Subject: Servo motor for our machine axes, 130 mm flange

We build machine tools and handling robots, and we need an AC servo motor with a holding brake and an absolute encoder. Some axes are vertical, so the load must stay up when power fails. We will take 20,000 a year.

The motor must give 2 kW: 6.37 N m at 3000 rpm continuously, 19.1 N m at peak, and 5000 rpm at the top. Our 400 V drive supplies 8 A continuously and 26 A at peak. The brake must hold 8 N m, also when worn, and may draw 1 A at 24 V. The encoder must resolve 17 bits a turn and count turns with the drive off, from a cell on our cable.

Our machines are already drilled. The flange is 130 mm square, with a 110 h7 pilot 6 mm high and four 9 mm holes on a 145 mm circle. We fit M8 socket-head screws from the motor's side. The shaft end is 22 h6, with its tip 55 mm from the mounting face and 47 mm usable, an 8 x 7 key 36 mm long and an M6 end thread. Our cables need two MS3102 size 20 receptacles, with nine and seventeen contacts.

There is room for 185 mm behind the mounting face and 125 mm above the shaft's axis. The robot arm allows 8.5 kg. Belts pull 490 N sideways at the middle of the usable shaft, with 98 N along it either way; the bearings should last 20,000 hours at 3000 rpm. The air reaches 40 C, gearbox oil may lie against the shaft, and coolant splashes the body, so we ask for IP65 with plugs fitted.

We aim at a works cost of 240 euros. You are a motor works, so tooling is acceptable if two years' output repays it. We know your winding staff are fully booked: no coil may be laid by hand.

# The design

**What the machine asks of the motor**

The worst cases are these:
- 19.1 N m through the key.
- 490 N across the shaft, 31.5 mm in front of the mounting face.
- 98 N along the shaft, either way.
- A vertical load held with no power.

The rated point is 6.37 N m x 314 rad/s = 2.0 kW, so the shaft can drive directly, without gearing.

**Design decisions**

1. **A short, wide magnetic core.** The pack is 45 mm long with a 63 mm bore. Rated torque asks for a shear in the gap of 6.37 / (2π x 0.0315² x 0.045) = 23 kPa. A longer pack would run cooler, and the length limit allows about 62.5 mm. That needs 39% more magnet length and adds mass, so the cost aim decides for 45 mm.

2. **One stator ring, wound by machine.** Separate teeth would take more copper, but twelve segments must then be joined into a round ring. I keep one ring of twelve teeth and wind it from the bore with a 2.6 mm needle. The price is a 3.3 mm lane through each slot that copper cannot fill. Each tooth has 43 turns of 1.18 mm wire, four coils to a phase. At about 0.9 N m/A, rated torque takes 7.1 A. A ring-shaped circuit board joins the coils, so nobody ties leads by hand.

3. **Ten poles on the rotor.** Twenty NdFeB magnets sit on flats under a 0.3 mm glass band. At 5000 rpm the 160 g of magnets pull 0.16 x 524² x 0.0288 = 1.3 kN outward in total. The band's hoop stress is 1300 / 2π / (0.3 x 45) = 15 MPa. The band is 62 mm across, which leaves a 0.5 mm running gap.

4. **An extruded housing between two cast shields.** A die-cast housing loses to its draft: 1.5 degrees over 93 mm takes 2.4 mm, and the wall beside the shield seats is only 2.5 mm. A 6063-T6 extrusion has no draft and carries its cooling grooves for nothing. The shields have bearing seats, bosses and pockets, which suit die-cast A380. The housing's corners are recessed so that the M8 screws enter from behind.

5. **The stator is shrunk in.** The pack is 120.18 mm across in a 120 mm bore. Between 20 and 120 C the aluminium outgrows the steel by 0.14 mm, so about 0.04 mm of grip remains, or under 0.01 mm with the bore at the top of H7. The pack's own tolerance, still to be worked out, may call for a larger pack. I fit no key; the grip at 120 C is to be tested.

6. **The front bearing takes the thrust.** The bearing centres are 120 mm apart. The front one carries 490 x 161.5 / 120 = 660 N. A 6205 fits the 25 mm journal. It is held by a collar and circlip on the shaft, and by a retainer in the shield. The rear 6203 floats under a wave washer of 146 N, which exceeds the 98 N thrust, so the rotor does not shift.

7. **The shaft is C45.** Taking the keyed end as an 18 mm circle, 19.1 N m and the side load give about 31 MPa. At the circlip groove, 490 x 33 N mm bends it by 12 MPa, about five times that at most in the notch, against about 250 in fatigue. Key pressure is 1740 N / (32 x 3 mm) = 18 MPa.

8. **The brake stands in front of the rear bearing.** Behind it, the 104 mm brake would need a much wider rear cover than the present 67 mm barrel, and its dust would share a space with the encoder's glass disc. Here a sealed bearing parts them. Six springs of 65 N clamp both faces of the disc at a mean radius of 38.6 mm. That holds 390 x 2 x 0.45 x 0.0386 = 13.5 N m, or 8.4 N m if friction falls to 0.28.

9. **The encoder is located from the bearing bore.** Its cast base has a pilot in the 6203's own bore, which also backs the wave washer. An LED shines through the glass disc to a sensor on the board above. A selected shim sets the sensor gap to 0.5 mm. The centre screw is non-magnetic, so it does not lead the brake's stray flux to the turn counter.

10. **Leads and sealing.** The power receptacle stands on a cast pedestal, with room below for folded leads. All but the earth lead rise through a silicone bush in a 26 x 14 mm slot. The encoder's seven leads run to a receptacle on the rear cover. O-rings seal the shields and cover, and flat gaskets seal the pedestal and receptacles. The 25 x 40 x 7 shaft seal has its lip toward the gearbox oil.

**How the pieces are made**

- Housing: extruded, sawn, bored, drilled and tapped.
- Shields, cover, pedestal, encoder base: die-cast, with only working faces machined. Draft is mostly 1 to 3 degrees.
- Laminations: 0.5 mm M400-50A from progressive dies; 20,000 motors use 1.8 million of each.
- Slot wedges and tooth insulators: moulded PBT-GF30. Slot liners: folded PET film.
- Shaft, hubs, balance rings, brake body: turned. The shaft's journals and encoder pin are ground in one holding, so that the code disc runs true.
- Armature and brake plate: blanked, then ground flat.
- Small pieces: bearing retainer stamped; brake spacers turned, then ground in sets for the 0.2 mm air gap; pedestal gasket and nameplate die-cut; lead bush and shipping cap moulded.
- Friction disc: hot-pressed phenolic compound, faced on its band.
- Bought: bearings, seals, magnets, code disc, LED, receptacles, keys, springs' wire and screws.

**Assembly and service**

1. Glue the stator pack, insulate it, wind it, slide in the wedges and solder the ring board. Drop it into the housing at 150 C.
2. Build the rotor with brake hub, front bearing and front shield.
3. Stand the shaft's tip on an anvil, lower the housing over the rotor and screw it to the front shield.
4. Screw the brake into the rear shield, free it with 24 V and slide this rear end on.
5. Press in the rear bearing. It follows the brake, because once on the shaft its 40 mm ring would not pass the brake's 32 mm bore. The press force runs down the shaft into the anvil, not through the front bearing.
6. Fit washer, encoder and cover, then earth lug, pedestal and power receptacle. Shaft seal, key, cap and nameplate come last.

For service, three screws free the encoder cover, and the power contacts release from their receptacle.

**Check against the brief**

- **Continuous 6.37 N m:** current met, 7.1 A against 8 A. Temperature in 40 C air is to be tested; copper alone loses 3 x 7.1² x 0.38 = 57 W cold.
- **Peak 19.1 N m:** to be tested. I estimate 21.3 A cold and 23.3 A hot, against 26 A. The hot peak just exceeds the phase contacts' 23 A rating, so it must be short.
- **5000 rpm on 400 V:** to be tested; the estimate is 340 V at rated current.
- **Brake:** 0.77 A against 1 A, met. After 0.15 mm of wear the springs still give 62 N each, which holds 12.9 N m at a friction of 0.45, but only 8.0 N m at 0.28. That leaves no margin, so the worn brake is to be tested. A vertical load hangs on it, so the six springs must be stronger before release; the coil has to be worked out again, to lift the armature against them across the worn gap on 1 A or less.
- **Encoder:** the 17-bit disc and turn magnet are drawn; the board's sensor and turn counter are not in the model yet, and must be chosen for its heat. The board may reach about 100 C, to be tested.
- **Mounting, shaft end and receptacles:** met, except for the height at the pilot and the M8 heads. The M8 heads clear the body by only 0.2 mm, so washers do not fit. A knurled head, 13.27 mm across, leaves 0.1 mm, which the extrusion's tolerance can use up, so the corner recesses must be deeper. The boss round the shaft seal, 52 mm across, stands 0.5 mm proud of the 6 mm pilot, and the machines are already drilled, perhaps with no room there. Before release the boss must come down by 0.5 mm and the seal move back as far; whether the thin wall behind the seal allows this, and the bearing's circlip, then only 0.3 mm from the seal, still turns clear of it, is to be worked out. None of these changes is in the model yet: it still has the weaker brake springs and their present coil, the shallower corner recesses, the boss 0.5 mm proud and the seal not moved back.
- **Length and height:** met for the bare motor, 167.5 mm of 185 behind the face and 112.5 mm of 125 above the axis. No power plug fits in the 12.5 mm left. If the 125 mm must hold it, which I have to ask, the receptacle must point sideways.
- **Mass:** met, 7.5 kg of 8.5.
- **Bearing life:** met for fatigue. The front load is 0.56 x 660 + 2 x 244 = 860 N; with a 14 kN rating that gives about 24,000 hours against 20,000. Grease life when hot is to be tested.
- **IP65, and gearbox oil at the shaft:** to be tested.
- **No hand-laid coils:** met for the stator, by needle; the brake coil must be machine-wound too.
- **240 euros and tooling payback:** not costed; due before release. The short pack, extrusion, die castings and machine winding serve them.

Two more points stay open. The closed brake has about 0.7 degrees of backlash, because its disc and armature must slide freely. The buyer must say whether vertical axes bear it; if not, both need closer fits. There is no temperature sensor, so the drive must guard the winding by its current. If the buyer's cannot, a question still to be put, a sensor must be added.

design.py (build123d, millimetres) builds the pieces and their assembly, and ends with product, the parts list, where each made piece names the folder of its shop programs. Its other words: bodies: what moves as one, the first standing still; joins: how the copies of a body hold; joints: a tree, each at 0 in the pose drawn; after: joints that move first; flexible: thin and springy; stops: copies that meet at the end of a range; springs: their two ends; cables: drawn only; order: each copy with the way it comes from, and how far; show: about six seconds of the product at work; stands: false if it is held, hung or bolted down; mounted: what a wall, door or bench holds; in_place: wound, tied or threaded where it sits; carries: the load of its use; yearly: how many are made in a year; spec: the ratings, loads, sizes and flows of such a product; drives: what moves each axis; tools: tool points with their payload. Part 1 of 3:

FILE: design.py
"""AC servo motor: 130 mm flange, 2 kW, 6.37 N m at 3000 rpm, holding brake, 17-bit absolute encoder.

Round pieces are built about z, which runs from the shaft end to the rear; y points to the receptacles.
A name that ends in _AT is a distance behind the mounting face.
"""
from math import acos, cos, degrees, radians, sin, tan

from build123d import *


# Mounting face: 130 servo frame, pilot 110 h7, holes for M8
FLANGE, FLANGE_T, FLANGE_R = 130, 11.5, 10
MOUNT_CIRCLE, MOUNT_HOLE = 145, 9
PILOT_D, PILOT_H = 109.98, 6
FACE_STEPS = [(26, 6.5), (30.5, 5), (45, 2.5), (50.5, 4.5)]  # outer radius and height of each ring inside the pilot
HALF = FLANGE / 2

# Body
HOUSING_AT, HOUSING_L = 18.5, 93
LOBE, LOBE_R, WAIST, WAIST_R = 44.5, 5, 48.5, 3
GROOVE_W, GROOVE_DEPTH, GROOVE_PITCH, GROOVE_OUTER, GROOVE_R = 3.8, 3, 5.6, 34.4, 0.5
TIE_CIRCLE, TIE_ANGLE, TIE_HOLE, TIE_SINK_D, TIE_SINK, TIE_THREAD = 138, 34.5, 6.6, 11, 6.5, 17
SHIELD_SEAT, STATOR_SEAT, STOP_BORE = 125, 120, 118
SPIGOT_L, SPIGOT_PLAY, SPIGOT_WALL = 5, 0.08, 2.7
CORD, GLAND_DEPTH, GLAND_W, GLAND_FROM = 1.5, 1.2, 2, 1.4  # O-ring grooves
LEAD_SLOT_W, LEAD_SLOT_L, LEAD_SLOT_R, LEAD_SLOT_AT = 26, 14, 5, 97
EARTH_X, EARTH_AT = 11.5, 83
STOCK, DRAFT, CORE_DRAFT, ROOT_R = 0.5, 1.5, 3, 0.8  # die castings: on machined faces; outside; on cores; inside corners
BREAK = 0.5  # lead-in chamfers
PITCH = {2.5: 0.45, 3: 0.5, 4: 0.7, 5: 0.8, 6: 1}
CLEAR = {2.5: 2.7, 3: 3.4, 4: 4.5, 5: 5.5, 6: 6.6}

# Front shield, seal DIN 3760 and bearing 6205
SEAL_D, SEAL_W, SEAL_WALL_D = 40, 7, 36
SEAL_AT = -FACE_STEPS[0][1]
FRONT_BEARING, FRONT_BEARING_AT = (25, 52, 15), 2.5
FRONT_FLOOR, HUB_WALL, RIB_T, RIB_H, BOSS_D = 2, 4, 3, 12, 10
POCKET_FLOOR, POCKET_WALL, BOLT_SEAT_D = 3, 2.5, 14
RETAINER_CIRCLE, RETAINER_ANGLE, FACE_HOLE = 76, 90, 5
FACE_HOLE_DEPTH, RETAINER_THREAD = 5, 9  # both blind, so that no hole passes the oil seal by
RETAINER_T, RETAINER_BORE, RETAINER_D, RETAINER_EAR = 2.5, 45, 66, 7.5
RETAINER_NIP = 0.15  # the outer ring stands proud of its seat by this, so that the retainer clamps it
RETAINER_AT = FRONT_BEARING_AT + FRONT_BEARING[2]
BOSS_AT = RETAINER_AT - RETAINER_NIP

# Rear shield and bearing 6203, from the housing's end
REAR_AT, REAR_T, REAR_EDGE_R = HOUSING_AT + HOUSING_L, 9.5, 1
DOME_D, DOME_H, DOME_WALL = 118, 17, 4.5
BRAKE_SEAT, BRAKE_RIM = 11.5, 2.5
REAR_BEARING, REAR_BEARING_Z, WAVE_GAP = (17, 40, 12), 12.5, 1.5
TOWER_D, TOWER_H = 48, 29
WAVE_T, WAVE_W, WAVE_D = 0.6, 3.3, 36.2

# Encoder cover
COVER_AT, COVER_L, COVER_D, COVER_WALL, COVER_SEAT = REAR_AT + DOME_H, 39, 67, 2.5, 64
COVER_RIBS, COVER_RIB_PITCH, COVER_RIB_H, COVER_RIB_TIP, COVER_RIB_FLANK = 21, 13.7, 2.7, 2.6, 30
COVER_FLANGE_D, COVER_FLANGE_T, COVER_CIRCLE, COVER_ANGLE, COVER_EAR = 98, 4, 102, 30, 5.5
FACE_CORD, FACE_GLAND_D, FACE_GLAND_W, FACE_GLAND_DEPTH = 1.8, 91.8, 2.5, 1.4  # the cover's O-ring lies outside the brake screws
BOX_W, BOX_TOP = 39, 47.5
LONG_DRAFT = 1

# Pedestal and receptacles: MS3102 shell 20, thread 1 1/4-18 UNEF
PEDESTAL_AT, PEDESTAL_H, PEDESTAL_W, PEDESTAL_L, PEDESTAL_WALL = 89.5, 24.5, 39.5, 41.5, 3
FOOT_W, FOOT_L, FOOT_T, FOOT_SCREWS = 52, 43, 3.8, (45.6, 25.4)
FOOT_RIM_W, FOOT_RIM_L, FOOT_RIM_H, PEDESTAL_EDGE_R = 2, 5, 1.2, 1.5
PANEL_L, PANEL_PROUD, PANEL_H, BUTTRESS_L, BUTTRESS_H = 16, 2, 23.5, 10, 10
SHELL_FLANGE, SHELL_T, SHELL_SCREWS, SHELL_D, SHELL_H = 38.1, 3.2, 29.4, 31.75, 22.2
SHELL_BORE, SHELL_FLOOR, SHELL_TAIL_D, SHELL_TAIL, SHELL_HOLE, CUP_END = 28, 5, 28.4, 7, 29.5, 11
GASKET_T, GASKET_GAP, SHELL_WASHER = 1, 0.8, (7, 3.2, 0.5)
RECESS_W, RECESS_DEPTH, FRAME_T, FRAME_WEB = 40, 1.2, 1.5, 3  # the pedestal's gasket
BUSH_L, BUSH_WALL, BUSH_GRIP, BUSH_LIP, BUSH_LIP_T = 7.5, 1.2, 0.2, 1.5, 1
POWER_Y, SIGNAL_Y = HALF + PEDESTAL_H + GASKET_GAP, BOX_TOP + GASKET_GAP
SIGNAL_AT = COVER_AT + COVER_L / 2
PLATE_W, PLATE_L, PLATE_T, PLATE_AT = 50, 32, 0.2, 49

# Stator: twelve teeth in one ring, wound by needle
TEETH, STATOR_BORE = 12, 63
SHRINK_FIT = 0.18  # the housing is heated to 150 C to take the pack, and grips it to 120 C even with its bore at the top of H7
STATOR_D, HALF_PITCH = STATOR_SEAT + SHRINK_FIT, 180 / TEETH
CORE_STEEL = "electrical steel M400-50A"  # stator and rotor
SHEET, SHEETS, STACK_AT = 0.5, 90, 35
STACK = SHEET * SHEETS
TOOTH_W, TOOTH_FROM, TOOTH_TO = 9.5, 34, 53
PEG_CIRCLE, PEG_HOLE = 113, 2.5
NEEDLE_W, NEEDLE_PLAY = 2.6, 0.35
LANE = NEEDLE_W + 2 * NEEDLE_PLAY  # stays free through the lined mouth and between the finished coils
LINER_T, LINER_R, LINER_FROM, LINER_LAP, LINER_PLAY = 0.25, 0.3, 32.3, 3, 0.05
SLOT_MOUTH = LANE + 2 * LINER_T
WEDGE_FROM, WEDGE_TO, WEDGE_HEAD, WEDGE_T = 34.9, 54.3, 5, 1.2
SADDLE_R, CHEEK_T, INNER_CHEEK, OUTER_CHEEK = 1, 1.8, (13, 8), (23, 11)
SADDLE_T = LINER_LAP + SADDLE_R
WIRE_D, ENAMELLED_D, COIL_BUILD, TAIL_R, TAIL_ANGLE, TAIL_HOLE = 1.18, 1.28, 6.2, 46.5, 7, 1.5
RING_D, RING_BORE, BOARD_T = 111, 70, 1.6
PHASE_R, PHASE_HOLE = 52.5, 1.8
PHASE_ANGLE = 2 * HALF_PITCH  # each lead's pad lies over a slot, clear of the cheeks and 3.8 from the end turns
RING_AT = STACK_AT + STACK + OUTER_CHEEK[1]
TOOTH_ANGLES = [90 + (k + 0.5) * 360 / TEETH for k in range(TEETH)]

# Rotor: ten poles
POLES, CORE_D, CORE_FLAT, CORE_BORE, CORE_HOLE, CORE_HOLE_CIRCLE = 10, 58.4, 27.2, 28, 6, 39
MAGNET_W, MAGNET_T, MAGNET_ROWS, BAND_T = 15, 3.5, 2, 0.3
BALANCE_D, BALANCE_T = 54, 4

# Shaft: end 22 h6 with keyway DIN 6885 and M6 thread; journals k5
SHAFT_D, SHAFT_OUT, SHAFT_USABLE, END_THREAD = 21.99, 55, 47, 20
KEY, KEY_DEPTH, KEY_ANGLE = (8, 7, 36), 4, 60
COLLAR_D, KNURL_D, NECK_D, HUB_SEAT, STUB_D = 31, 28.06, 26, 22, 14
JOURNAL_FIT, CLIP_T, CLIP_SLOT, FRONT_CLIP_D = 0.01, 1.2, 1.3, 23.9  # groove DIN 471
HUB_CLIP_D, HUB_CLIP_BAND = 21.2, 1.75  # snap ring SW 22: it has no lugs, so the friction disc passes over it
HUB_KEY, HUB_KEY_DEPTH = (6, 6, 14), 3.5
PIN_D, PIN_FIT, PIN_L, PIN_BREAK, PIN_THREAD = 10, 0.01, 6, 0.3, 10  # the code wheel's seat
CAP_WALL, CAP_FLANGE_D, CAP_RIDGE, CAP_END = 1.8, 41, 17.2, 0.7

# Brake
BRAKE_D, BRAKE_LAND_D, BRAKE_BORE, BRAKE_T, BRAKE_LAND, BRAKE_CIRCLE = 104, 89, 32, 15, 7, 77
WINDOW, WINDOW_DEPTH, NOTCH_W, NOTCH_DEPTH, NOTCH_ANGLE = (25, 34.5), 11.2, 4, 5, 90
SPRINGS, SPRING_CIRCLE, SPRING_D, SPRING_WIRE, SPRING_COILS, SPRING_FREE, SPRING_POCKET = 6, 79, 7, 1.2, 6, 15.8, (7.5, 12)
AIR_GAP, PLATE_BLANK, BRAKE_PLATE_T, ARMATURE_BORE = 0.2, 4, 3.8, 37
BRAKE_PLATE_D, BRAKE_PLATE_BORE, BRAKE_PLATE_EAR = 87, 44, 7
DISC_D, DISC_T, DISC_STOCK, DISC_BAND, DISC_RELIEF, DISC_PLAY, DISC_CORNER = 85, 3.5, 0.3, 8, 0.25, 0.04, 3
SPACER_D, SPACER_BORE, SPACER_CIRCLE, SPACER_ANGLE, GUIDE_PLAY = 8, 4.2, 94, 30, 0.1
HUB_AT, HUB_L, HUB_D, HUB_SQUARE, HUB_KEYWAY, HUB_NOSE = 91, 17, 35, 28, 13.8, (27, 3)
BRAKE_DOWEL, BRAKE_DOWEL_OUT, BRAKE_DOWEL_HOLE, BRAKE_DOWEL_ANGLE, DOWEL_GRIP = (3, 8), 3.5, 3.2, 210, 0.02
POLE_AT = REAR_AT + BRAKE_SEAT - BRAKE_T
SPACER_L = AIR_GAP + BRAKE_PLATE_T + DISC_T
SPRING_L = SPRING_POCKET[1] + AIR_GAP
SINK_D, SUNK_HEAD = 9.5, 8.96  # countersink for ISO 10642 M4, and its head
SUNK = (SINK_D - SUNK_HEAD) / 2

# Encoder
ENCODER_AT = REAR_AT + TOWER_H
BASE_D, BASE_T, BASE_HOLE, BASE_RECESS, BASE_CIRCLE, BASE_ANGLE = 59, 2.5, 17, 31, 52, 90
POST_D, POST_H, POST_CIRCLE, POST_ANGLE = 6, 12.3, 50, 30
BOARD_DOWEL, BOARD_DOWEL_OUT, BOARD_DOWEL_HOLE, BOARD_DOWEL_ANGLE = (2.5, 6), 2, 2.55, 60
SHROUD_D, SHROUD_T, SHROUD_H, GATE_FLAT = 44.6, 1.8, 10.5, 0.4
TRACK_R, LAMP_D, LAMP_H, LAMP_RIM, LAMP_PITCH = 16, 4.7, 5.3, (5.5, 0.6), 2.54  # JEDEC TO-18
LAMP_SEAT_D, LAMP_SEAT, LAMP_BOSS_H, LAMP_SLOT, LAMP_FLOOR = 5.9, 3.8, 7, 4, 1.3
BOARD_D, BOARD_HOLE, BOARD_AT = 57, 9, ENCODER_AT + POST_H
SENSOR_H, SENSOR_GAP, SHIM = 0.9, 0.5, (8, 4.1, 0.5)  # the shim is chosen, from 0.2 to 0.8, to give this gap within 0.05
CODE_D, CODE_BORE, CODE_T = 38, 16, 1
CODE_TOP = BOARD_AT - SENSOR_H - SENSOR_GAP
CODE_HUB_AT, CODE_HUB_D, CODE_FLANGE_D, CODE_FLANGE_T, JACK_THREAD = ENCODER_AT, 14, 24, 1.5, 5
CODE_HUB_L = CODE_TOP - CODE_HUB_AT
TURN_MAGNET, MAGNET_RECESS = (12.5, 8.5, 1.5), (12.6, 1)
WAY_PITCH, HEADER_Y, HEADER, PLUG, PLUG_GRIP = 1.25, 14, (12, 4, 4.3), (9.4, 6, 2.8), 0.04
# Each way of the encoder's header and plug: its net on the board, its contact in the receptacle, and the colour of its lead. Way 1 lies toward +x.
WAYS = {1: ("GND", "D", "brown"), 2: ("CELL", "C", "green"), 3: ("+5V", "S", "red"), 4: ("SD-", "B", "purple"),
        5: ("SD+", "A", "blue"), 6: ("GND", "R", "black"), 7: ("SCREEN", "L", "grey")}
LOOP_R, LOOP_RISE = 7, 4.5


def polar(r, angle):
    return r * cos(radians(angle)), r * sin(radians(angle))


def spun(point, angle):
    """A corner (x, y, radius) turned about the axis."""
    c, s = polar(1, angle)
    return (point[0] * c - point[1] * s, point[0] * s + point[1] * c, *point[2:])


def circle_of(d, count, first=0):
    return [polar(d / 2, first + k * 360 / count) for k in range(count)]


def corners_of(w, h):
    return [(w / 2, h / 2), (-w / 2, h / 2), (-w / 2, -h / 2), (w / 2, -h / 2)]


def lean(height, angle):
    return height * tan(radians(angle))


TIES = circle_of(TIE_CIRCLE, 4, TIE_ANGLE)
MOUNTS = circle_of(MOUNT_CIRCLE, 4, 45)
RETAINER_SCREWS = circle_of(RETAINER_CIRCLE, 3, RETAINER_ANGLE)
COVER_SCREWS = circle_of(COVER_CIRCLE, 3, COVER_ANGLE)
BRAKE_SCREWS = circle_of(BRAKE_CIRCLE, 3, COVER_ANGLE)
SPACERS = circle_of(SPACER_CIRCLE, 3, SPACER_ANGLE)
SPRING_SEATS = circle_of(SPRING_CIRCLE, SPRINGS)
BRAKE_DOWEL_SEAT = polar(SPRING_CIRCLE / 2, BRAKE_DOWEL_ANGLE)
BASE_SCREWS = circle_of(BASE_CIRCLE, 3, BASE_ANGLE)
POSTS = circle_of(POST_CIRCLE, 3, POST_ANGLE)
DOWEL_POSTS = circle_of(POST_CIRCLE, 2, BOARD_DOWEL_ANGLE)
SHELL_HOLES = corners_of(SHELL_SCREWS, SHELL_SCREWS)
FOOT_HOLES = corners_of(*FOOT_SCREWS)
TAILS = [[polar(TAIL_R, a + side * TAIL_ANGLE) for side in (-1, 1)] for a in TOOTH_ANGLES]
PHASE_PADS = {name: polar(PHASE_R, 90 + k * PHASE_ANGLE) for k, name in ((-1, "W"), (0, "V"), (1, "U"))}
LAMP_PADS = [(-24.5, side * LAMP_PITCH / 2) for side in (1, -1)]

# Contacts of inserts 20-18 and 20-29: across the motor, and toward its rear
POWER_PINS = {"I": (0, 0), **dict(zip("BCDEFGHA", [polar(8.5, -45 * k) for k in range(8)]))}
SIGNAL_PINS = {**dict(zip("ABCDEFGHJKLM", [polar(9.5, 105 - 30 * k) for k in range(12)])), **dict(zip("RSTNP", [polar(4.3, 126 - 72 * k) for k in range(5)]))}
PHASE_PINS = {"U": "F", "V": "I", "W": "B"}
CONTACTS = {12: (2.4, 3.4), 16: (1.6, 2.4)}  # pin and body diameter of each size


def outline(corners, plane=Plane.XY):
    """A face through corners (x, y), or (x, y, radius) where they are rounded."""
    with BuildSketch(plane) as sketch:
        Polygon(*[c[:2] for c in corners], align=None)
        for radius in sorted({c[2] for c in corners if len(c) > 2}):
            spots = [Vector(c[:2]) for c in corners if c[2:] == (radius,)]
            fillet([v for v in sketch.vertices() if any((Vector(v) - s).length < 1e-4 for s in spots)], radius)
    return sketch.sketch


def section(corners):
    """Half a section (radius, z), to be revolved."""
    return outline(corners, Plane.XZ)


def ring(outer, inner, z0, z1, edge=0):
    """The section of a ring between two diameters, with chamfered edges."""
    a, b, e = inner / 2, outer / 2, edge
    if not edge:
        return [(a, z0), (b, z0), (b, z1), (a, z1)]
    return [(a, z0 + e), (a + e, z0), (b - e, z0), (b, z0 + e), (b, z1 - e), (b - e, z1), (a + e, z1), (a, z1 - e)]


def drill_depth(d, thread):
    return thread + 2 * PITCH[d]


def tapped(d, thread):
    """A blind thread below z = 0, with the tap drill's run-out and point."""
    core, depth = (d - PITCH[d]) / 2, drill_depth(d, thread)
    with BuildPart() as hole:
        revolve(section([(0, 0), (d / 2, 0), (d / 2, -thread), (core, -thread), (core, -depth), (0, -depth - lean(core, 31))]), Axis.Z)
    return hole.part


def peg(d, z0, z1, draft=CORE_DRAFT):
    """A boss or core pin, d across at z0, that narrows toward z1."""
    with BuildPart() as pin:
        revolve(section([(0, z0), (d / 2, z0), (d / 2 - lean(abs(z1 - z0), draft), z1), (0, z1)]), Axis.Z)
    return pin.part


def body_corners():
    quarter = [(HALF, LOBE, LOBE_R), (WAIST, LOBE, WAIST_R), (LOBE, WAIST, WAIST_R), (LOBE, HALF, LOBE_R)]
    return [spun(c, a) for a in (0, 90, 180, 270) for c in quarter]


def spigot(seat, z, way, gland=True):
    """The turned outside of a spigot, from its tip to its shoulder at z; it points along way."""
    r, tip = (seat - SPIGOT_PLAY) / 2, z + way * SPIGOT_L
    near, far, root = z + way * GLAND_FROM, z + way * (GLAND_FROM + GLAND_W), seat / 2 - GLAND_DEPTH
    groove = [(r, far), (root, far), (root, near), (r, near)] if gland else []
    return [(r - BREAK, tip), (r, tip - way * BREAK), *groove, (r, z)]


def gland_middle(z, way):
    return z + way * (GLAND_FROM + GLAND_W / 2)


# ---------------------------------------------------------------- case

FRONT_SEAT = FRONT_BEARING[1] / 2 - 0.01  # M7; the shield is warmed to take the ring
FRONT_BORE = [(FRONT_SEAT + BREAK, BOSS_AT), (FRONT_SEAT, BOSS_AT - BREAK), (FRONT_SEAT, FRONT_BEARING_AT),
              (RETAINER_BORE / 2, FRONT_BEARING_AT), (RETAINER_BORE / 2, FRONT_BEARING_AT - 0.8), (SEAL_WALL_D / 2, FRONT_BEARING_AT - 0.8), (SEAL_WALL_D / 2, SEAL_AT + SEAL_W)]
SEAL_BORE = [(SEAL_D / 2 + 1, SEAL_AT), (SEAL_D / 2, SEAL_AT + 1), (SEAL_D / 2, SEAL_AT + SEAL_W), (SEAL_WALL_D / 2, SEAL_AT + SEAL_W)]
PILOT = [(PILOT_D / 2 - BREAK, -PILOT_H), (PILOT_D / 2, BREAK - PILOT_H), (PILOT_D / 2, 0)]
BEYOND = 100  # a radius outside every piece


def pockets(shapes, z, depth, draft):
    """Cores that keep a shield's wall even; each shape stands once in every quarter."""
    with BuildPart() as cores:
        for corners in shapes:
            core = extrude(outline(corners, Plane.XY.offset(z)), amount=abs(depth), dir=(0, 0, depth), taper=draft, mode=Mode.PRIVATE)
            with PolarLocations(0, 4):
                add(core)
    return cores.part


# Pockets in the lobes with and without a screw
POCKET_SIDE, POCKET_END, POCKET_TIP = HALF - GROOVE_DEPTH, LOBE - POCKET_WALL, 15.5
LOBE_POCKETS = [[(POCKET_SIDE, POCKET_TIP, 1.3), (POCKET_SIDE, 34, 1.3), (55, 31.7, 1.3), (56.5, 29.2, 15)],
                [(POCKET_SIDE, -POCKET_TIP, 1.3), (56.5, -29.2, 15), (47.6, -POCKET_END, 1.3), (POCKET_SIDE, -POCKET_END, 2.5)]]
# The back of each flange corner is cored round the seat of its bolt
CORNER_EDGE, CORNER_SEAT = HALF - POCKET_WALL, MOUNTS[0][0] + BOLT_SEAT_D / 2
CORNER_POCKET = [(CORNER_EDGE, LOBE + 0.5, 1.5), (CORNER_EDGE, CORNER_EDGE, FLANGE_R - POCKET_WALL), (LOBE + 0.5, CORNER_EDGE, 1.5),
                 (LOBE + 0.5, CORNER_SEAT, 1.5), (CORNER_SEAT, CORNER_SEAT, BOLT_SEAT_D / 2), (CORNER_SEAT, LOBE + 0.5, 1.5)]


def cast_front_shield():
    hub, wall, top, lip = FRONT_SEAT + HUB_WALL, SHIELD_SEAT / 2 - SPIGOT_WALL, BOSS_AT + STOCK, HOUSING_AT + SPIGOT_L
    heights = [h for _, h in FACE_STEPS] + [PILOT_H]
    steps = [c for (r, h), after in zip(FACE_STEPS, heights[1:]) for c in ((r - 0.4, -h, 0.6), (r + 0.4, -after, 0.6))]
    with BuildPart() as casting:
        with BuildSketch(Plane.XY.offset(-STOCK)):
            RectangleRounded(FLANGE, FLANGE, FLANGE_R)
        extrude(amount=FLANGE_T + STOCK, taper=LONG_DRAFT)
        extrude(outline(body_corners(), Plane.XY.offset(-STOCK)), amount=HOUSING_AT + 2 * STOCK, dir=(0, 0, 1), taper=LONG_DRAFT)
        revolve(section(ring(SHIELD_SEAT - 2, 0, -STOCK, lip)), Axis.Z, mode=Mode.SUBTRACT)
        revolve(section([
            (SEAL_WALL_D / 2 - STOCK, SEAL_AT + SEAL_W - STOCK), (SEAL_D / 2 - 0.7, SEAL_AT + SEAL_W - STOCK), (SEAL_D / 2 - 0.3, SEAL_AT), *steps,
            (PILOT_D / 2 + 0.3, -PILOT_H), (PILOT_D / 2 + 0.6, -STOCK), (SHIELD_SEAT / 2 + STOCK, -STOCK), (SHIELD_SEAT / 2 + STOCK, HOUSING_AT + STOCK), (SHIELD_SEAT / 2 + 0.25, lip),
            (wall, lip), (wall - 0.8, POCKET_FLOOR, 2), (PILOT_D / 2 - 3, POCKET_FLOOR, 2), (PILOT_D / 2 - 6, FRONT_FLOOR, 2), (hub + 0.8, FRONT_FLOOR, 2), (hub, top), (FRONT_SEAT - 0.25, top),
            (FRONT_SEAT - 0.95, FRONT_BEARING_AT + 0.3, 0.6), (RETAINER_BORE / 2, FRONT_BEARING_AT + 0.3), (RETAINER_BORE / 2 - 0.8, FRONT_BEARING_AT - STOCK),
            (SEAL_WALL_D / 2 - 0.3, FRONT_BEARING_AT - STOCK)]), Axis.Z)
        with BuildSketch(Plane.XY.offset(FRONT_FLOOR - 1)):
            with PolarLocations((hub + wall) / 2, 6, RETAINER_ANGLE):
                Rectangle(wall - hub + 4, RIB_T + 1)
        extrude(amount=RIB_H, taper=CORE_DRAFT)
        fillet(casting.edges(Select.NEW), ROOT_R)
        with BuildSketch(Plane.XY.offset(FRONT_FLOOR - 1)):
            with PolarLocations((hub + RETAINER_CIRCLE / 2) / 2 - 1, 3, RETAINER_ANGLE):
                Rectangle(RETAINER_CIRCLE / 2 - hub + 2, RIB_T + 3)
        extrude(amount=top - FRONT_FLOOR + 1, taper=CORE_DRAFT)
        with Locations(RETAINER_SCREWS):
            add(peg(BOSS_D + 1.7, FRONT_FLOOR - 1, top))
            add(peg(3.9, top, BOSS_AT - RETAINER_THREAD - 1), mode=Mode.SUBTRACT)
            add(peg(FACE_HOLE, -FACE_STEPS[2][1], FACE_HOLE_DEPTH - FACE_STEPS[2][1]), mode=Mode.SUBTRACT)
        with Locations(MOUNTS):
            add(peg(MOUNT_HOLE - 0.3, FLANGE_T, (FLANGE_T - STOCK) / 2), mode=Mode.SUBTRACT)
            add(peg(MOUNT_HOLE - 0.3, -STOCK, (FLANGE_T - STOCK) / 2), mode=Mode.SUBTRACT)
        with Locations(TIES):
            add(peg(TIE_SINK_D - 0.4, -STOCK, TIE_SINK - STOCK), mode=Mode.SUBTRACT)
            add(peg(TIE_HOLE - 0.4, HOUSING_AT + STOCK, TIE_SINK + 1), mode=Mode.SUBTRACT)
        add(pockets(LOBE_POCKETS, HOUSING_AT + STOCK, POCKET_FLOOR - HOUSING_AT - STOCK, 2.5), mode=Mode.SUBTRACT)
        add(pockets([CORNER_POCKET], FLANGE_T, -FLANGE_T / 2, CORE_DRAFT), mode=Mode.SUBTRACT)
    return casting.part


def make_front_shield():
    end, clear = HOUSING_AT + SPIGOT_L, RETAINER_CIRCLE / 2 + BOSS_D
    with BuildPart() as shield:
        add(cast_front_shield())
        revolve(section([*spigot(SHIELD_SEAT, HOUSING_AT, 1), (BEYOND, HOUSING_AT), (BEYOND, end)]), Axis.Z, mode=Mode.SUBTRACT)
        revolve(section([*FRONT_BORE, *SEAL_BORE[-2::-1], (0, SEAL_AT), (0, end), (clear, end), (clear, BOSS_AT)]), Axis.Z, mode=Mode.SUBTRACT)
        revolve(section([*PILOT, (BEYOND, 0), (BEYOND, -PILOT_H)]), Axis.Z, mode=Mode.SUBTRACT)
        chamfer(shield.faces().filter_by(Plane.XY).filter_by_position(Axis.Z, -0.01, 0.01).sort_by(SortBy.AREA)[-1].outer_wire().edges(), BREAK)
        with Locations(MOUNTS):
            Hole(MOUNT_HOLE / 2)
        with Locations(Plane.YX):
            with Locations([(y, x) for x, y in TIES]):
                CounterBoreHole(TIE_HOLE / 2, TIE_SINK_D / 2, TIE_SINK)
        with Locations([(x, y, BOSS_AT) for x, y in RETAINER_SCREWS]):
            add(tapped(5, RETAINER_THREAD), mode=Mode.SUBTRACT)
    return shield.part


def housing_corners():
    """The extruded outline: three grooves in each band, and two beside the nameplate."""
    def side(count):
        middles = [GROOVE_OUTER - k * GROOVE_PITCH for k in range(count)]
        floor, w = HALF - GROOVE_DEPTH, GROOVE_W / 2
        return [(x, y, GROOVE_R) for m in sorted(middles + [-m for m in middles]) for x, y in ((HALF, m - w), (floor, m - w), (floor, m + w), (HALF, m + w))]
    return [spun(c, angle) for angle, count in ((0, 3), (90, 2), (180, 3), (270, 3)) for c in side(count) + body_corners()[:4]]


STATOR_STOP = STACK_AT + STACK - HOUSING_AT
MOUTH = [(SHIELD_SEAT / 2 + BREAK, 0), (SHIELD_SEAT / 2, 1.2), (SHIELD_SEAT / 2, SPIGOT_L + 0.5), (STATOR_SEAT / 2, SPIGOT_L + 4)]
FRONT_MOUTH, REAR_MOUTH = MOUTH, [(r, HOUSING_L - z) for r, z in (*MOUTH[:-1], (STOP_BORE / 2, SPIGOT_L + 4))]
STATOR_BED = [(STATOR_SEAT / 2, STATOR_STOP), (STOP_BORE / 2, STATOR_STOP)]
FOOT_THREAD, SHELL_THREAD, COVER_THREAD, POST_THREAD = 5.6, 7, 7.2, 5.4


def top_plane(y, z):
    """A face on the receptacles' side: x across the motor, y toward the shaft end."""
    return Plane((0, y, z), x_dir=(1, 0, 0), z_dir=(0, 1, 0))


def make_housing():
    with BuildPart() as housing:
        extrude(outline(housing_corners()), amount=HOUSING_L, dir=(0, 0, 1))
        revolve(section([(0, 0), *FRONT_MOUTH, *STATOR_BED, *REAR_MOUTH[::-1], (0, HOUSING_L)]), Axis.Z, mode=Mode.SUBTRACT)
        with Locations([Pos(x, y, HOUSING_L) for x, y in TIES] + [Pos(x, y, 0) * Rot(180, 0, 0) for x, y in TIES]):
            add(tapped(6, TIE_THREAD), mode=Mode.SUBTRACT)
        with BuildSketch(top_plane(HALF, LEAD_SLOT_AT - HOUSING_AT)):
            RectangleRounded(LEAD_SLOT_W, LEAD_SLOT_L, LEAD_SLOT_R)
        with BuildSketch(top_plane(HALF, EARTH_AT - HOUSING_AT)):
            with Locations((EARTH_X, 0)):
                Circle(4 / 2)
        extrude(amount=-12, mode=Mode.SUBTRACT)
        with Locations(top_plane(HALF, PEDESTAL_AT - HOUSING_AT)):
            with Locations(FOOT_HOLES):
                add(tapped(3, FOOT_THREAD), mode=Mode.SUBTRACT)
    return housing.part


REAR_BEARING_SEAT = REAR_BEARING[1] / 2 + 0.005  # H6: the ring slides, and an O-ring keeps it from creeping round
CREEP_GLAND = (REAR_BEARING[1] / 2 + GLAND_DEPTH, *(REAR_BEARING_Z + (REAR_BEARING[2] + side * GLAND_W) / 2 for side in (-1, 1)))
WAVE_FLOOR = REAR_BEARING_Z + REAR_BEARING[2] + WAVE_GAP
BRAKE_PILOT = BRAKE_LAND_D / 2 + 0.05
REAR_BORE = [(BRAKE_PILOT + BREAK, BRAKE_SEAT - BRAKE_RIM), (BRAKE_PILOT, BRAKE_SEAT - BRAKE_RIM + BREAK), (BRAKE_PILOT, BRAKE_SEAT),
             (REAR_BEARING_SEAT + BREAK, BRAKE_SEAT), (REAR_BEARING_SEAT, BRAKE_SEAT + BREAK), (REAR_BEARING_SEAT, TOWER_H - BREAK), (REAR_BEARING_SEAT + BREAK, TOWER_H)]


def cast_rear_shield():
    wall, floor, rim, tip = SHIELD_SEAT / 2 - SPIGOT_WALL, DOME_H - DOME_WALL, BRAKE_SEAT - BRAKE_RIM, -SPIGOT_L
    dome, collar, top, seat = DOME_H + STOCK, DOME_H + SPIGOT_L, TOWER_H + STOCK, COVER_SEAT / 2
    ledge, inner = REAR_T - DOME_WALL + 1, DOME_D / 2 - DOME_WALL
    with BuildPart() as casting:
        extrude(outline(body_corners(), Plane.XY.offset(-STOCK)), amount=REAR_T + STOCK, dir=(0, 0, 1), taper=DRAFT)
        fillet(casting.edges().group_by(Axis.Z)[-1], REAR_EDGE_R)
        revolve(section(ring(SHIELD_SEAT - 2, 0, -STOCK, REAR_T)), Axis.Z, mode=Mode.SUBTRACT)
        revolve(section([
            (REAR_BEARING_SEAT - 1.05, top), (REAR_BEARING_SEAT - 0.25, BRAKE_SEAT - STOCK),
            (BRAKE_PILOT - 0.6, BRAKE_SEAT - STOCK, 0.6), (BRAKE_PILOT - 0.4, rim), (BRAKE_PILOT + 3, rim, 0.8), (BRAKE_PILOT + 3.4, floor, 1),
            (inner - 0.4, floor, 1.5), (inner, ledge, 1), (wall - 0.6, ledge, 1.5), (wall, tip),
            (SHIELD_SEAT / 2 + 0.25, tip), (SHIELD_SEAT / 2 + STOCK, -STOCK), (SHIELD_SEAT / 2 + STOCK, REAR_T), (DOME_D / 2, REAR_T, 1), (DOME_D / 2 - 0.4, dome),
            (seat + 0.6, dome, 0.6), (seat + 0.3, collar), (seat - 3.8, collar), (seat - 4.2, DOME_H - 0.5, 1), (TOWER_D / 2 + 0.7, DOME_H - 0.5, 1), (TOWER_D / 2, top)]), Axis.Z)
        with Locations(COVER_SCREWS):
            add(peg(9.5, floor + 1, ledge))
            add(peg(3.1, dome, DOME_H - COVER_THREAD - 1), mode=Mode.SUBTRACT)
        with Locations(BASE_SCREWS):
            add(peg(8.4, DOME_H - 2, top))
        with Locations(TIES):
            add(peg(TIE_HOLE - 0.4, REAR_T, -STOCK), mode=Mode.SUBTRACT)
        add(pockets(LOBE_POCKETS, -STOCK, REAR_T + STOCK - POCKET_FLOOR, CORE_DRAFT), mode=Mode.SUBTRACT)
    return casting.part


def make_rear_shield():
    """Its bore is open to the rear, so the brake is screwed in first; the bearing follows, and the encoder's base shuts it in."""
    rim, collar = BRAKE_SEAT - BRAKE_RIM, DOME_H + SPIGOT_L
    with BuildPart() as shield:
        add(cast_rear_shield())
        revolve(section([*spigot(SHIELD_SEAT, 0, -1), (BEYOND, 0), (BEYOND, -SPIGOT_L)]), Axis.Z, mode=Mode.SUBTRACT)
        revolve(section([(0, rim), *REAR_BORE, (BEYOND, TOWER_H), (BEYOND, TOWER_H + 2), (0, TOWER_H + 2)]), Axis.Z, mode=Mode.SUBTRACT)
        revolve(section(ring(2 * CREEP_GLAND[0], 0, *CREEP_GLAND[1:])), Axis.Z, mode=Mode.SUBTRACT)
        revolve(section([*spigot(COVER_SEAT, DOME_H, 1, gland=False), (BEYOND, DOME_H), (BEYOND, collar)]), Axis.Z, mode=Mode.SUBTRACT)
        revolve(section(ring(FACE_GLAND_D + FACE_GLAND_W, FACE_GLAND_D - FACE_GLAND_W, DOME_H - FACE_GLAND_DEPTH, DOME_H)), Axis.Z, mode=Mode.SUBTRACT)
        with Locations(TIES):
            Hole(TIE_HOLE / 2)
        with Locations(BRAKE_DOWEL_SEAT):
            Hole(BRAKE_DOWEL_HOLE / 2)
        with Locations(Plane.XY.offset(DOME_H)):
            with Locations(BRAKE_SCREWS):
                CounterSinkHole(CLEAR[4] / 2, SINK_D / 2, counter_sink_angle=90)
            with Locations(COVER_SCREWS):
                add(tapped(4, COVER_THREAD), mode=Mode.SUBTRACT)
        with Locations([(x, y, TOWER_H) for x, y in BASE_SCREWS]):
            add(tapped(3, SHELL_THREAD), mode=Mode.SUBTRACT)
    return shield.part


COVER_BORE = [(COVER_SEAT / 2 + BREAK, 0), (COVER_SEAT / 2, 1.2), (COVER_SEAT / 2, SPIGOT_L + 1), (COVER_SEAT / 2 - 1, SPIGOT_L + 2)]


def cover_room():
    """The inside of the encoder cover, as its core forms it."""
    mouth, depth = COVER_SEAT / 2 - 0.3, COVER_L - COVER_WALL
    with BuildPart() as room:
        revolve(section([(0, -STOCK), (mouth, -STOCK), (mouth - lean(depth, DRAFT), depth, 1.5), (0, depth)]), Axis.Z)
    return room.part


def cross_corners(w, l):
    """A cross, w and l from its middle to its ends, that leaves a boss for each screw of a receptacle."""
    boss = SHELL_SCREWS / 2 - 3
    quarter = [(w, boss, 1.5), (boss, boss, 1.5), (boss, l, 1.5)]
    return [(sx * x, sy * y, r) for sx, sy in ((1, 1), (-1, 1), (-1, -1), (1, -1)) for x, y, r in quarter[::sx * sy]]


def cover_port(out=0):
    """The receptacle's opening, which a slide forms; out lengthens it into the slide's stem."""
    mouth = top_plane(BOX_TOP + 1.5, COVER_L / 2)
    shape = outline(cross_corners(BOX_W / 2 - PEDESTAL_WALL, SHELL_HOLE / 2 + 0.4), mouth)
    with BuildPart() as port:
        extrude(shape, amount=BOX_TOP / 2, dir=(0, -1, 0))
        draft([f for f in port.faces() if abs(f.normal_at().Y) < 0.5], mouth, -DRAFT)
        if out:
            extrude(shape, amount=out, dir=(0, 1, 0))
    return port.part


def cast_encoder_cover():
    grown, height = lean(COVER_L + STOCK, LONG_DRAFT), COVER_L + STOCK
    r, base = COVER_D / 2 + grown, Plane.XY.offset(-STOCK)
    root = COVER_RIB_TIP / 2 + lean(COVER_RIB_H + 1, COVER_RIB_FLANK)
    flank = [(r - 2 * COVER_WALL, root - 0.5), (r - 1, root), (r + COVER_RIB_H, COVER_RIB_TIP / 2, 1.6)]
    rib = outline([(x, -y, *radius) for x, y, *radius in flank] + flank[::-1])
    with BuildPart() as casting:
        revolve(section([(0, -STOCK), (r, -STOCK), (COVER_D / 2, COVER_L, 1), (0, COVER_L)]), Axis.Z)
        with BuildSketch(base):
            Circle(COVER_FLANGE_D / 2)
            with PolarLocations(COVER_CIRCLE / 2 - COVER_EAR * 1.5, 3, COVER_ANGLE):
                SlotCenterToCenter(3 * COVER_EAR, 2 * COVER_EAR)
        extrude(amount=COVER_FLANGE_T + STOCK, taper=CORE_DRAFT)
        fillet(casting.edges(Select.NEW), ROOT_R)
        with BuildSketch(base):
            with PolarLocations(0, COVER_RIBS, 270 - (COVER_RIBS - 1) * COVER_RIB_PITCH / 2, COVER_RIBS * COVER_RIB_PITCH):
                add(rib)
        extrude(amount=height, taper=LONG_DRAFT)
        with BuildSketch(base):
            Rectangle(BOX_W + 2 * grown, BOX_TOP + grown + 0.3, align=(Align.CENTER, Align.MIN))
        extrude(amount=height, taper=LONG_DRAFT)
        add(cover_room(), mode=Mode.SUBTRACT)
        add(cover_port(), mode=Mode.SUBTRACT)
        with Locations(COVER_SCREWS):
            add(peg(CLEAR[4] + 0.5, COVER_FLANGE_T, -STOCK), mode=Mode.SUBTRACT)
    return casting.part


def make_encoder_cover():
    with BuildPart() as cover:
        add(cast_encoder_cover())
        revolve(section([(0, -1), (BEYOND, -1), (BEYOND, 0), *COVER_BORE, (0, COVER_BORE[-1][1])]), Axis.Z, mode=Mode.SUBTRACT)
        split(bisect_by=top_plane(BOX_TOP, 0), keep=Keep.BOTTOM)
        with Locations(top_plane(BOX_TOP, COVER_L / 2)):
            with Locations(SHELL_HOLES):
                add(tapped(3, SHELL_THREAD), mode=Mode.SUBTRACT)
    return cover.part


def pedestal_core():
    base = Plane.XY.offset(-STOCK)
    with BuildPart() as core:
        extrude(outline(cross_corners(PEDESTAL_W / 2 - PEDESTAL_WALL, PEDESTAL_L / 2 - PEDESTAL_WALL), base), amount=PEDESTAL_H + STOCK - PEDESTAL_WALL, dir=(0, 0, 1))
        draft(core.faces().filter_by(Axis.Z, reverse=True), base, 2)
        fillet(core.edges().group_by(Axis.Z)[-1], ROOT_R)
    return core.part


def foot_ledges():
    """What is sunk in the foot for the screws' heads; it leaves a rim round each corner."""
    w, l, floor = FOOT_W / 2, FOOT_L / 2, Plane.XY.offset(FOOT_T)
    quarter = [(w + 2, l - FOOT_RIM_L), (w - FOOT_RIM_W, l - FOOT_RIM_L, 0.6), (w - FOOT_RIM_W, l - FOOT_RIM_W, 1.2)]
    corners = [(sx * x, sy * y, *r) for sx, sy in ((1, 1), (-1, 1), (-1, -1), (1, -1)) for x, y, *r in quarter[::sx * sy]]
    with BuildPart() as ledges:
        extrude(outline(corners, floor), amount=FOOT_RIM_H + 1, dir=(0, 0, 1))
        draft(ledges.faces().filter_by(Axis.Z, reverse=True), floor, -CORE_DRAFT)
    return ledges.part


def cast_pedestal():
    base, height = Plane.XY.offset(-STOCK), PEDESTAL_H + 2 * STOCK
    with BuildPart() as casting:
        with BuildSketch(base):
            RectangleRounded(FOOT_W, FOOT_L, 3)
        extrude(amount=FOOT_T + FOOT_RIM_H + STOCK, taper=CORE_DRAFT)
        add(foot_ledges(), mode=Mode.SUBTRACT)
        with BuildSketch(base):
            RectangleRounded(PEDESTAL_W + 2 * PANEL_PROUD, PANEL_L, 1.2)
        extrude(amount=PANEL_H + STOCK, taper=LONG_DRAFT)
        fillet(casting.edges().group_by(Axis.Z)[-1], 0.6)
        with BuildSketch(base):
            RectangleRounded(PEDESTAL_W, PEDESTAL_L, 3)
        extrude(amount=height, taper=LONG_DRAFT)
        fillet(casting.edges().group_by(Axis.Z)[-1], PEDESTAL_EDGE_R)
        with BuildSketch(base):
            RectangleRounded(FOOT_W - 2, BUTTRESS_L, 1)
        with BuildSketch(Plane.XY.offset(BUTTRESS_H)):
            RectangleRounded(FOOT_W - 5.5, BUTTRESS_L - 1, 1)
        loft(ruled=True)
        add(pedestal_core(), mode=Mode.SUBTRACT)
        add(peg(SHELL_HOLE + 0.4, PEDESTAL_H - PEDESTAL_WALL, PEDESTAL_H + STOCK), mode=Mode.SUBTRACT)
    return casting.part


def make_pedestal():
    """It is screwed down on two bare lands, which set the gasket's squeeze and earth it."""
    with BuildPart() as pedestal:
        add(cast_pedestal())
        split(bisect_by=Plane.XY, keep=Keep.TOP)
        Box(RECESS_W, 2 * FOOT_L, 2 * RECESS_DEPTH, mode=Mode.SUBTRACT)
        split(bisect_by=Plane.XY.offset(PEDESTAL_H), keep=Keep.BOTTOM)
        with Locations(FOOT_HOLES):
            Hole(CLEAR[3] / 2)
        with Locations([(x, y, PEDESTAL_H) for x, y in SHELL_HOLES]):
            add(tapped(3, SHELL_THREAD), mode=Mode.SUBTRACT)
    return pedestal.part


FRAME_OUTSIDE = [(x, y, 3) for x, y in corners_of(RECESS_W - 1, PEDESTAL_L)]
FRAME_INSIDE = [(x, y, 0.5) for x, y in corners_of(RECESS_W - 1 - 2 * FRAME_WEB, PEDESTAL_L - 2 * FRAME_WEB)]


def make_pedestal_gasket():
    with BuildPart() as gasket:
        extrude(outline(FRAME_OUTSIDE), amount=FRAME_T, dir=(0, 0, 1))
        extrude(outline(FRAME_INSIDE), amount=FRAME_T, dir=(0, 0, 1), mode=Mode.SUBTRACT)
    return gasket.part


def slot_outline(grown, z):
    """The lead slot's outline, grown all round."""
    return outline([(x, y, LEAD_SLOT_R + grown) for x, y in corners_of(LEAD_SLOT_W + 2 * grown, LEAD_SLOT_L + 2 * grown)], Plane.XY.offset(z))


def make_lead_bush():
    """It lines the lead slot; its lip lies on z = 0, under two of the pedestal's bosses."""
    with BuildPart() as bush:
        extrude(slot_outline(BUSH_GRIP, -BUSH_L), amount=BUSH_L, dir=(0, 0, 1))
        extrude(slot_outline(BUSH_LIP, 0), amount=BUSH_LIP_T, dir=(0, 0, 1))
        extrude(slot_outline(BUSH_GRIP - BUSH_WALL, -BUSH_L), amount=BUSH_L + BUSH_LIP_T, dir=(0, 0, 1), mode=Mode.SUBTRACT)
        fillet(bush.faces().sort_by(Axis.Z)[-1].inner_wires()[0].edges(), 0.8)
        chamfer(bush.faces().sort_by(Axis.Z)[0].outer_wire().edges(), BREAK)
    return bush.part


PLATE_CORNERS = [(x, y, 1.5) for x, y in corners_of(PLATE_W, PLATE_L)]


def make_nameplate():
    with BuildPart() as plate:
        extrude(outline(PLATE_CORNERS), amount=PLATE_T, dir=(0, 0, 1))
    return plate.part


def retainer_corners():
    """A triangle with an ear round each screw."""
    tip = RETAINER_CIRCLE / 2 + RETAINER_EAR
    third = [(RETAINER_D / 2, -RETAINER_D / 4 - 2, 15), (tip, -RETAINER_EAR + 1.5, 5), (tip, RETAINER_EAR - 1.5, 5), (RETAINER_D / 2, RETAINER_D / 4 + 2, 15)]
    return [spun(c, RETAINER_ANGLE + a) for a in (0, 120, 240) for c in third]


def make_bearing_retainer():
    with BuildPart() as retainer:
        extrude(outline(retainer_corners()), amount=RETAINER_T, dir=(0, 0, 1))
        Hole(RETAINER_BORE / 2)
        with Locations(RETAINER_SCREWS):
            Hole(CLEAR[5] / 2)
    return retainer.part


# ---------------------------------------------------------------- stator

def lane_edge(x, width):
    """How far from a tooth's centre line, at x along it, a lane of that width begins."""
    return lean(x, HALF_PITCH) - width / 2 / cos(radians(HALF_PITCH))


def slot_wall(inset, start):
    """The corners of a slot that lies along +x, inset from the steel: from start in one side of its mouth round to the other."""
    mouth, tip, back, flank = SLOT_MOUTH - 2 * inset, TOOTH_FROM + inset, TOOTH_TO - inset, TOOTH_W / 2 + inset
    half = [(start, -mouth / 2), *(spun(c, -HALF_PITCH) for c in ((tip, lane_edge(tip, mouth)), (tip, flank), (back, flank)))]
    return [*half, (back / cos(radians(HALF_PITCH)), 0), *((x, -y) for x, y in half[::-1])]


def slot_corners(angle):
    """The slot that lies at that angle, open to the bore."""
    wall = slot_wall(0, STATOR_BORE / 2 - 2.5)
    return [spun((*c, 0.3 if abs(c[1]) < SLOT_MOUTH and c[0] < TOOTH_TO else 0.5), angle) for c in wall]


SLOT_ANGLES = [a - HALF_PITCH for a in TOOTH_ANGLES]
PEG_HOLES = [polar(PEG_CIRCLE / 2, a) for a in TOOTH_ANGLES]


def make_stator_lamination():
    # The strip is non-oriented electrical steel to EN 10106, under an insulating phosphate coat
    with BuildPart() as sheet:
        with BuildSketch():
            Circle(STATOR_D / 2)
            Circle(STATOR_BORE / 2, mode=Mode.SUBTRACT)
            add([outline(slot_corners(a)) for a in SLOT_ANGLES], mode=Mode.SUBTRACT)
            with Locations(PEG_HOLES):
                Circle(PEG_HOLE / 2, mode=Mode.SUBTRACT)
        extrude(amount=SHEET)
    return sheet.part


TOOTH_L = TOOTH_TO - TOOTH_FROM
TOOTH_MIDDLE = (TOOTH_FROM + TOOTH_TO) / 2
LINED_W = TOOTH_W + 2 * LINER_T
# The coil's inner and outer face, and its build along the tooth: one wire at the tip, then as much as leaves the needle's lane free
COIL_FROM, COIL_TO = TOOTH_FROM + LINER_T + LINER_R, TOOTH_TO - LINER_T - LINER_R
COIL_FULL = (LINED_W / 2 + COIL_BUILD - lane_edge(0, LANE)) / lean(1, HALF_PITCH)
COIL_ROWS = [(COIL_FROM, ENAMELLED_D), (COIL_FROM + ENAMELLED_D, lane_edge(COIL_FROM + ENAMELLED_D, LANE) - LINED_W / 2), (COIL_FULL, COIL_BUILD), (COIL_TO, COIL_BUILD)]


def make_slot_liner():
    """One film lines the whole slot, which lies along +x. It turns down both walls of the mouth and stands out at both ends, so that all steel is 3 mm or more from the wire along it."""
    inner, outer = LINER_R, LINER_R + LINER_T
    rounded = lambda wall, at_mouth, in_slot: [wall[0], (*wall[1], at_mouth), *((*c, in_slot) for c in wall[2:-2]), (*wall[-2], at_mouth), wall[-1]]
    film = rounded(slot_wall(0, LINER_FROM), inner, outer) + rounded(slot_wall(LINER_T, LINER_FROM), outer, inner)[::-1]
    with BuildPart() as liner:
        extrude(outline(film, Plane.XY.offset(-LINER_LAP)), amount=STACK + 2 * LINER_LAP, dir=(0, 0, 1))
    return liner.part

def make_slot_wedge():
    """It is slid into the needle's lane after winding: its head shuts the mouth on the liner's shoulders, and its blade parts the two coils."""
    first, second = (Vector(spun((x, -LINED_W / 2 - build), HALF_PITCH)) for x, build in COIL_ROWS[:2])
    under_coil = lambda y: first.X + (second.X - first.X) * (y - first.Y) / (second.Y - first.Y) - LINER_PLAY
    head, neck, blade = WEDGE_HEAD / 2, SLOT_MOUTH / 2, WEDGE_T / 2
    half = [(WEDGE_FROM, head), (under_coil(head), head), (under_coil(neck), neck), (under_coil(neck) + 0.1, blade, 0.5), (WEDGE_TO, blade)]
    with BuildPart() as wedge:
        extrude(outline([(x, -y, *r) for x, y, *r in half] + half[::-1], Plane.XY.offset(-LINER_LAP)), amount=STACK + 2 * LINER_LAP, dir=(0, 0, 1))
    return wedge.part


def saddle_core():
    """The hollow under an insulator's saddle."""
    with BuildPart() as core:
        with BuildSketch():
            RectangleRounded(TOOTH_L, TOOTH_W - 2 * CHEEK_T, 1)
        extrude(amount=SADDLE_T - CHEEK_T, taper=CORE_DRAFT)
        fillet(core.edges().group_by(Axis.Z)[-1], 0.5)
    return core.part


def make_tooth_insulator():
    """It sits on the end of a tooth; x points outward from the tooth's middle."""
    span, w, peg_x = TOOTH_L / 2 + LINER_PLAY, TOOTH_W / 2 - LINER_PLAY, PEG_CIRCLE / 2 - TOOTH_MIDDLE
    foot = peg_x + PEG_HOLE / 2 + 0.2
    with BuildPart() as insulator:
        extrude(outline([(-w, 0), (w, 0), (w - 0.1, SADDLE_T, SADDLE_R), (0.1 - w, SADDLE_T, SADDLE_R)], Plane.YZ), amount=span + 0.5, both=True)
        for side, (width, height) in ((-1, INNER_CHEEK), (1, OUTER_CHEEK)):
            with BuildSketch():
                with Locations((side * (span + CHEEK_T / 2), 0)):
                    RectangleRounded(CHEEK_T, width, 0.5)
            extrude(amount=height, taper=LONG_DRAFT)
        with BuildSketch():
            with Locations(((span + 0.5 + foot) / 2, 0)):
                RectangleRounded(foot - span - 0.5, 6, 1.5)
        extrude(amount=CHEEK_T, taper=LONG_DRAFT)
        add(saddle_core(), mode=Mode.SUBTRACT)
        with Locations((peg_x, 0)):
            add(peg(PEG_HOLE - 0.2, 0, -2.5, 2))
    return insulator.part


def make_coil():
    """43 turns round one tooth, in layers of 13, 13, 10, 6 and 1, drawn as their bundle, with both ends rising to the ring board."""
    length = STACK + 2 * SADDLE_T
    tail_x, tail_y = polar(TAIL_R, TAIL_ANGLE)
    with BuildPart() as coil:
        for x, build in COIL_ROWS:
            with BuildSketch(Plane.YZ.offset(x - TOOTH_MIDDLE)):
                RectangleRounded(LINED_W + 2 * build, length + 2 * build, build + SADDLE_R)
        loft(ruled=True)
        with BuildSketch(Plane.YZ):
            RectangleRounded(LINED_W, length, SADDLE_R)
        extrude(amount=TOOTH_L, both=True, mode=Mode.SUBTRACT)
        with BuildSketch(Plane.XY.offset(length / 2 + 2)):
            with Locations((tail_x - TOOTH_MIDDLE, tail_y), (tail_x - TOOTH_MIDDLE, -tail_y)):
                Circle(WIRE_D / 2)
        extrude(amount=OUTER_CHEEK[1] - SADDLE_T - 2 + BOARD_T + 1)
    return coil.part


def make_connection_board():
    with BuildPart() as board:
        with BuildSketch():
            Circle(RING_D / 2)
            Circle(RING_BORE / 2, mode=Mode.SUBTRACT)
            with Locations([p for pair in TAILS for p in pair]):
                Circle(TAIL_HOLE / 2, mode=Mode.SUBTRACT)
            with Locations(list(PHASE_PADS.values())):
                Circle(PHASE_HOLE / 2, mode=Mode.SUBTRACT)
        extrude(amount=BOARD_T)
    return board.part


# ---------------------------------------------------------------- rotor

SHOULDER_AT, CORE_SEAT_AT, CORE_END_AT = SHAFT_USABLE - SHAFT_OUT, STACK_AT - BALANCE_T, STACK_AT + STACK + BALANCE_T + 1
REAR_BEARING_AT = REAR_AT + REAR_BEARING_Z
FRONT_JOURNAL, REAR_JOURNAL = FRONT_BEARING[0] + JOURNAL_FIT, REAR_BEARING[0] + JOURNAL_FIT
SHAFT_END = CODE_HUB_AT + PIN_L - SHIM[2]
CLIP_GROOVES = [(FRONT_CLIP_D, FRONT_BEARING_AT - CLIP_SLOT), (HUB_CLIP_D, HUB_AT + HUB_L)]


def shaft_front(stock=0):
    """From the tip to the collar; stock is left for grinding."""
    end, journal, collar = SHAFT_D / 2 + stock, FRONT_JOURNAL / 2 + stock, COLLAR_D / 2
    return [(end - 1, -SHAFT_OUT), (end, 1 - SHAFT_OUT), (end, SHOULDER_AT), (journal - 0.6, SHOULDER_AT), (journal, SHOULDER_AT + 1.5),
            (journal, RETAINER_AT), (collar - BREAK, RETAINER_AT), (collar, RETAINER_AT + BREAK), (collar, CORE_SEAT_AT)]


def shaft_rear(stock=0):
    """From the code wheel's seat to the collar."""
    journal, hub, core, bearing_end = REAR_JOURNAL / 2 + stock, HUB_SEAT / 2 - 0.01, KNURL_D / 2, REAR_BEARING_AT + REAR_BEARING[2] + 1
    pin, stub_end = (PIN_D - PIN_FIT) / 2 + stock, SHAFT_END - PIN_L
    return [(pin - PIN_BREAK, SHAFT_END), (pin, SHAFT_END - PIN_BREAK), (pin, stub_end), (STUB_D / 2, stub_end), (STUB_D / 2, bearing_end),
            (journal - BREAK, bearing_end), (journal, bearing_end - BREAK), (journal, REAR_BEARING_AT), (hub - 0.3, REAR_BEARING_AT), (hub, REAR_BEARING_AT - 0.3),
            (hub, HUB_AT), (NECK_D / 2, HUB_AT), (NECK_D / 2, CORE_END_AT + 1), (core - BREAK, CORE_END_AT + 1), (core, CORE_END_AT), (core, CORE_SEAT_AT)]


def make_shaft():
    """The keyways face +x."""
    with BuildPart() as shaft:
        revolve(section([(0, -SHAFT_OUT), *shaft_front(), *shaft_rear()[::-1], (0, SHAFT_END)]), Axis.Z)
        for d, z in CLIP_GROOVES:
            revolve(section(ring(COLLAR_D, d, z, z + CLIP_SLOT)), Axis.Z, mode=Mode.SUBTRACT)
        with BuildSketch(Plane.YZ.offset(round(SHAFT_D) / 2 - KEY_DEPTH)):
            with Locations((0, -SHAFT_OUT)):
                SlotOverall(2 * KEY[2], KEY[0], rotation=90)
        with BuildSketch(Plane.YZ.offset(HUB_SEAT / 2 - HUB_KEY_DEPTH)):
            with Locations((0, HUB_AT + HUB_L / 2)):
                SlotOverall(HUB_KEY[2], HUB_KEY[0], rotation=90)
        extrude(amount=2 * KEY_DEPTH, mode=Mode.SUBTRACT)
        with Locations(Pos(0, 0, -SHAFT_OUT) * Rot(180, 0, 0)):
            add(tapped(6, END_THREAD), mode=Mode.SUBTRACT)
        with Locations((0, 0, SHAFT_END)):
            add(tapped(4, PIN_THREAD), mode=Mode.SUBTRACT)
    return shaft.part


POLE_ANGLES = [k * 360 / POLES for k in range(POLES)]
CORE_HOLES = circle_of(CORE_HOLE_CIRCLE, POLES)


def magnet_seat(angle):
    w, out = MAGNET_W / 2 + 0.1, CORE_D / 2 + 1.5
    return [spun(c, angle) for c in ((CORE_FLAT, -w, 0.3), (out, -w, 0.3), (out, w, 0.3), (CORE_FLAT, w, 0.3))]


def make_rotor_lamination():
    # The strip is non-oriented electrical steel to EN 10106, under an insulating phosphate coat
    with BuildPart() as sheet:
        with BuildSketch():
            Circle(CORE_D / 2)
            Circle(CORE_BORE / 2, mode=Mode.SUBTRACT)
            add([outline(magnet_seat(a)) for a in POLE_ANGLES], mode=Mode.SUBTRACT)
            with Locations(CORE_HOLES):
                Circle(CORE_HOLE / 2, mode=Mode.SUBTRACT)
        extrude(amount=SHEET)
    return sheet.part


MAGNET_L, MAGNET_R = STACK / MAGNET_ROWS, CORE_FLAT + MAGNET_T


def make_magnet():
    with BuildPart() as magnet:
        with BuildSketch() as loaf:
            Rectangle(MAGNET_T, MAGNET_W, align=(Align.MIN, Align.CENTER))
            with Locations((-CORE_FLAT, 0)):
                Circle(MAGNET_R, mode=Mode.INTERSECT)
            chamfer(loaf.vertices().group_by(Axis.X)[0], 0.3)
        extrude(amount=MAGNET_L)
    return magnet.part


def make_magnet_band():
    with BuildPart() as band:
        revolve(section(ring(2 * (MAGNET_R + BAND_T), 2 * MAGNET_R + 0.03, 0, STACK)), Axis.Z)
    return band.part


def make_balance_ring():
    with BuildPart() as balance:
        revolve(section(ring(BALANCE_D, CORE_BORE, 0, BALANCE_T, BREAK)), Axis.Z)
    return balance.part


CAP_L = SHAFT_USABLE + CAP_END


def make_shipping_cap():
    """Its flange stands on z = 0; the ridge over the key faces +x. It grips the shaft near its closed end."""
    bore = SHAFT_D / 2 - 0.1 + lean(CAP_L, 0.6)
    with BuildPart() as cap:
        for wall, mode in ((CAP_WALL, Mode.ADD), (0, Mode.SUBTRACT)):
            with BuildSketch() as shape:
                Circle(bore + wall)
                Rectangle(CAP_RIDGE + 0.5 + wall, KEY[0] + 1.2 + 2 * wall, align=(Align.MIN, Align.CENTER))
                fillet(shape.vertices().group_by(Axis.X)[-1], wall + 0.6)
            extrude(amount=CAP_L + wall, taper=0.6, mode=mode)
            if wall:
                fillet(cap.edges().group_by(Axis.Z)[-1], 1)
                revolve(section([(0, 0), (CAP_FLANGE_D / 2, 0), (CAP_FLANGE_D / 2, CAP_WALL, 0.8), (0, CAP_WALL)]), Axis.Z)
        fillet(cap.faces().filter_by(Plane.XY).sort_by(Axis.Z)[-2].edges(), 0.45)
    return cap.part


# ---------------------------------------------------------------- brake

BRAKE_FLANGE_T = BRAKE_T - BRAKE_LAND
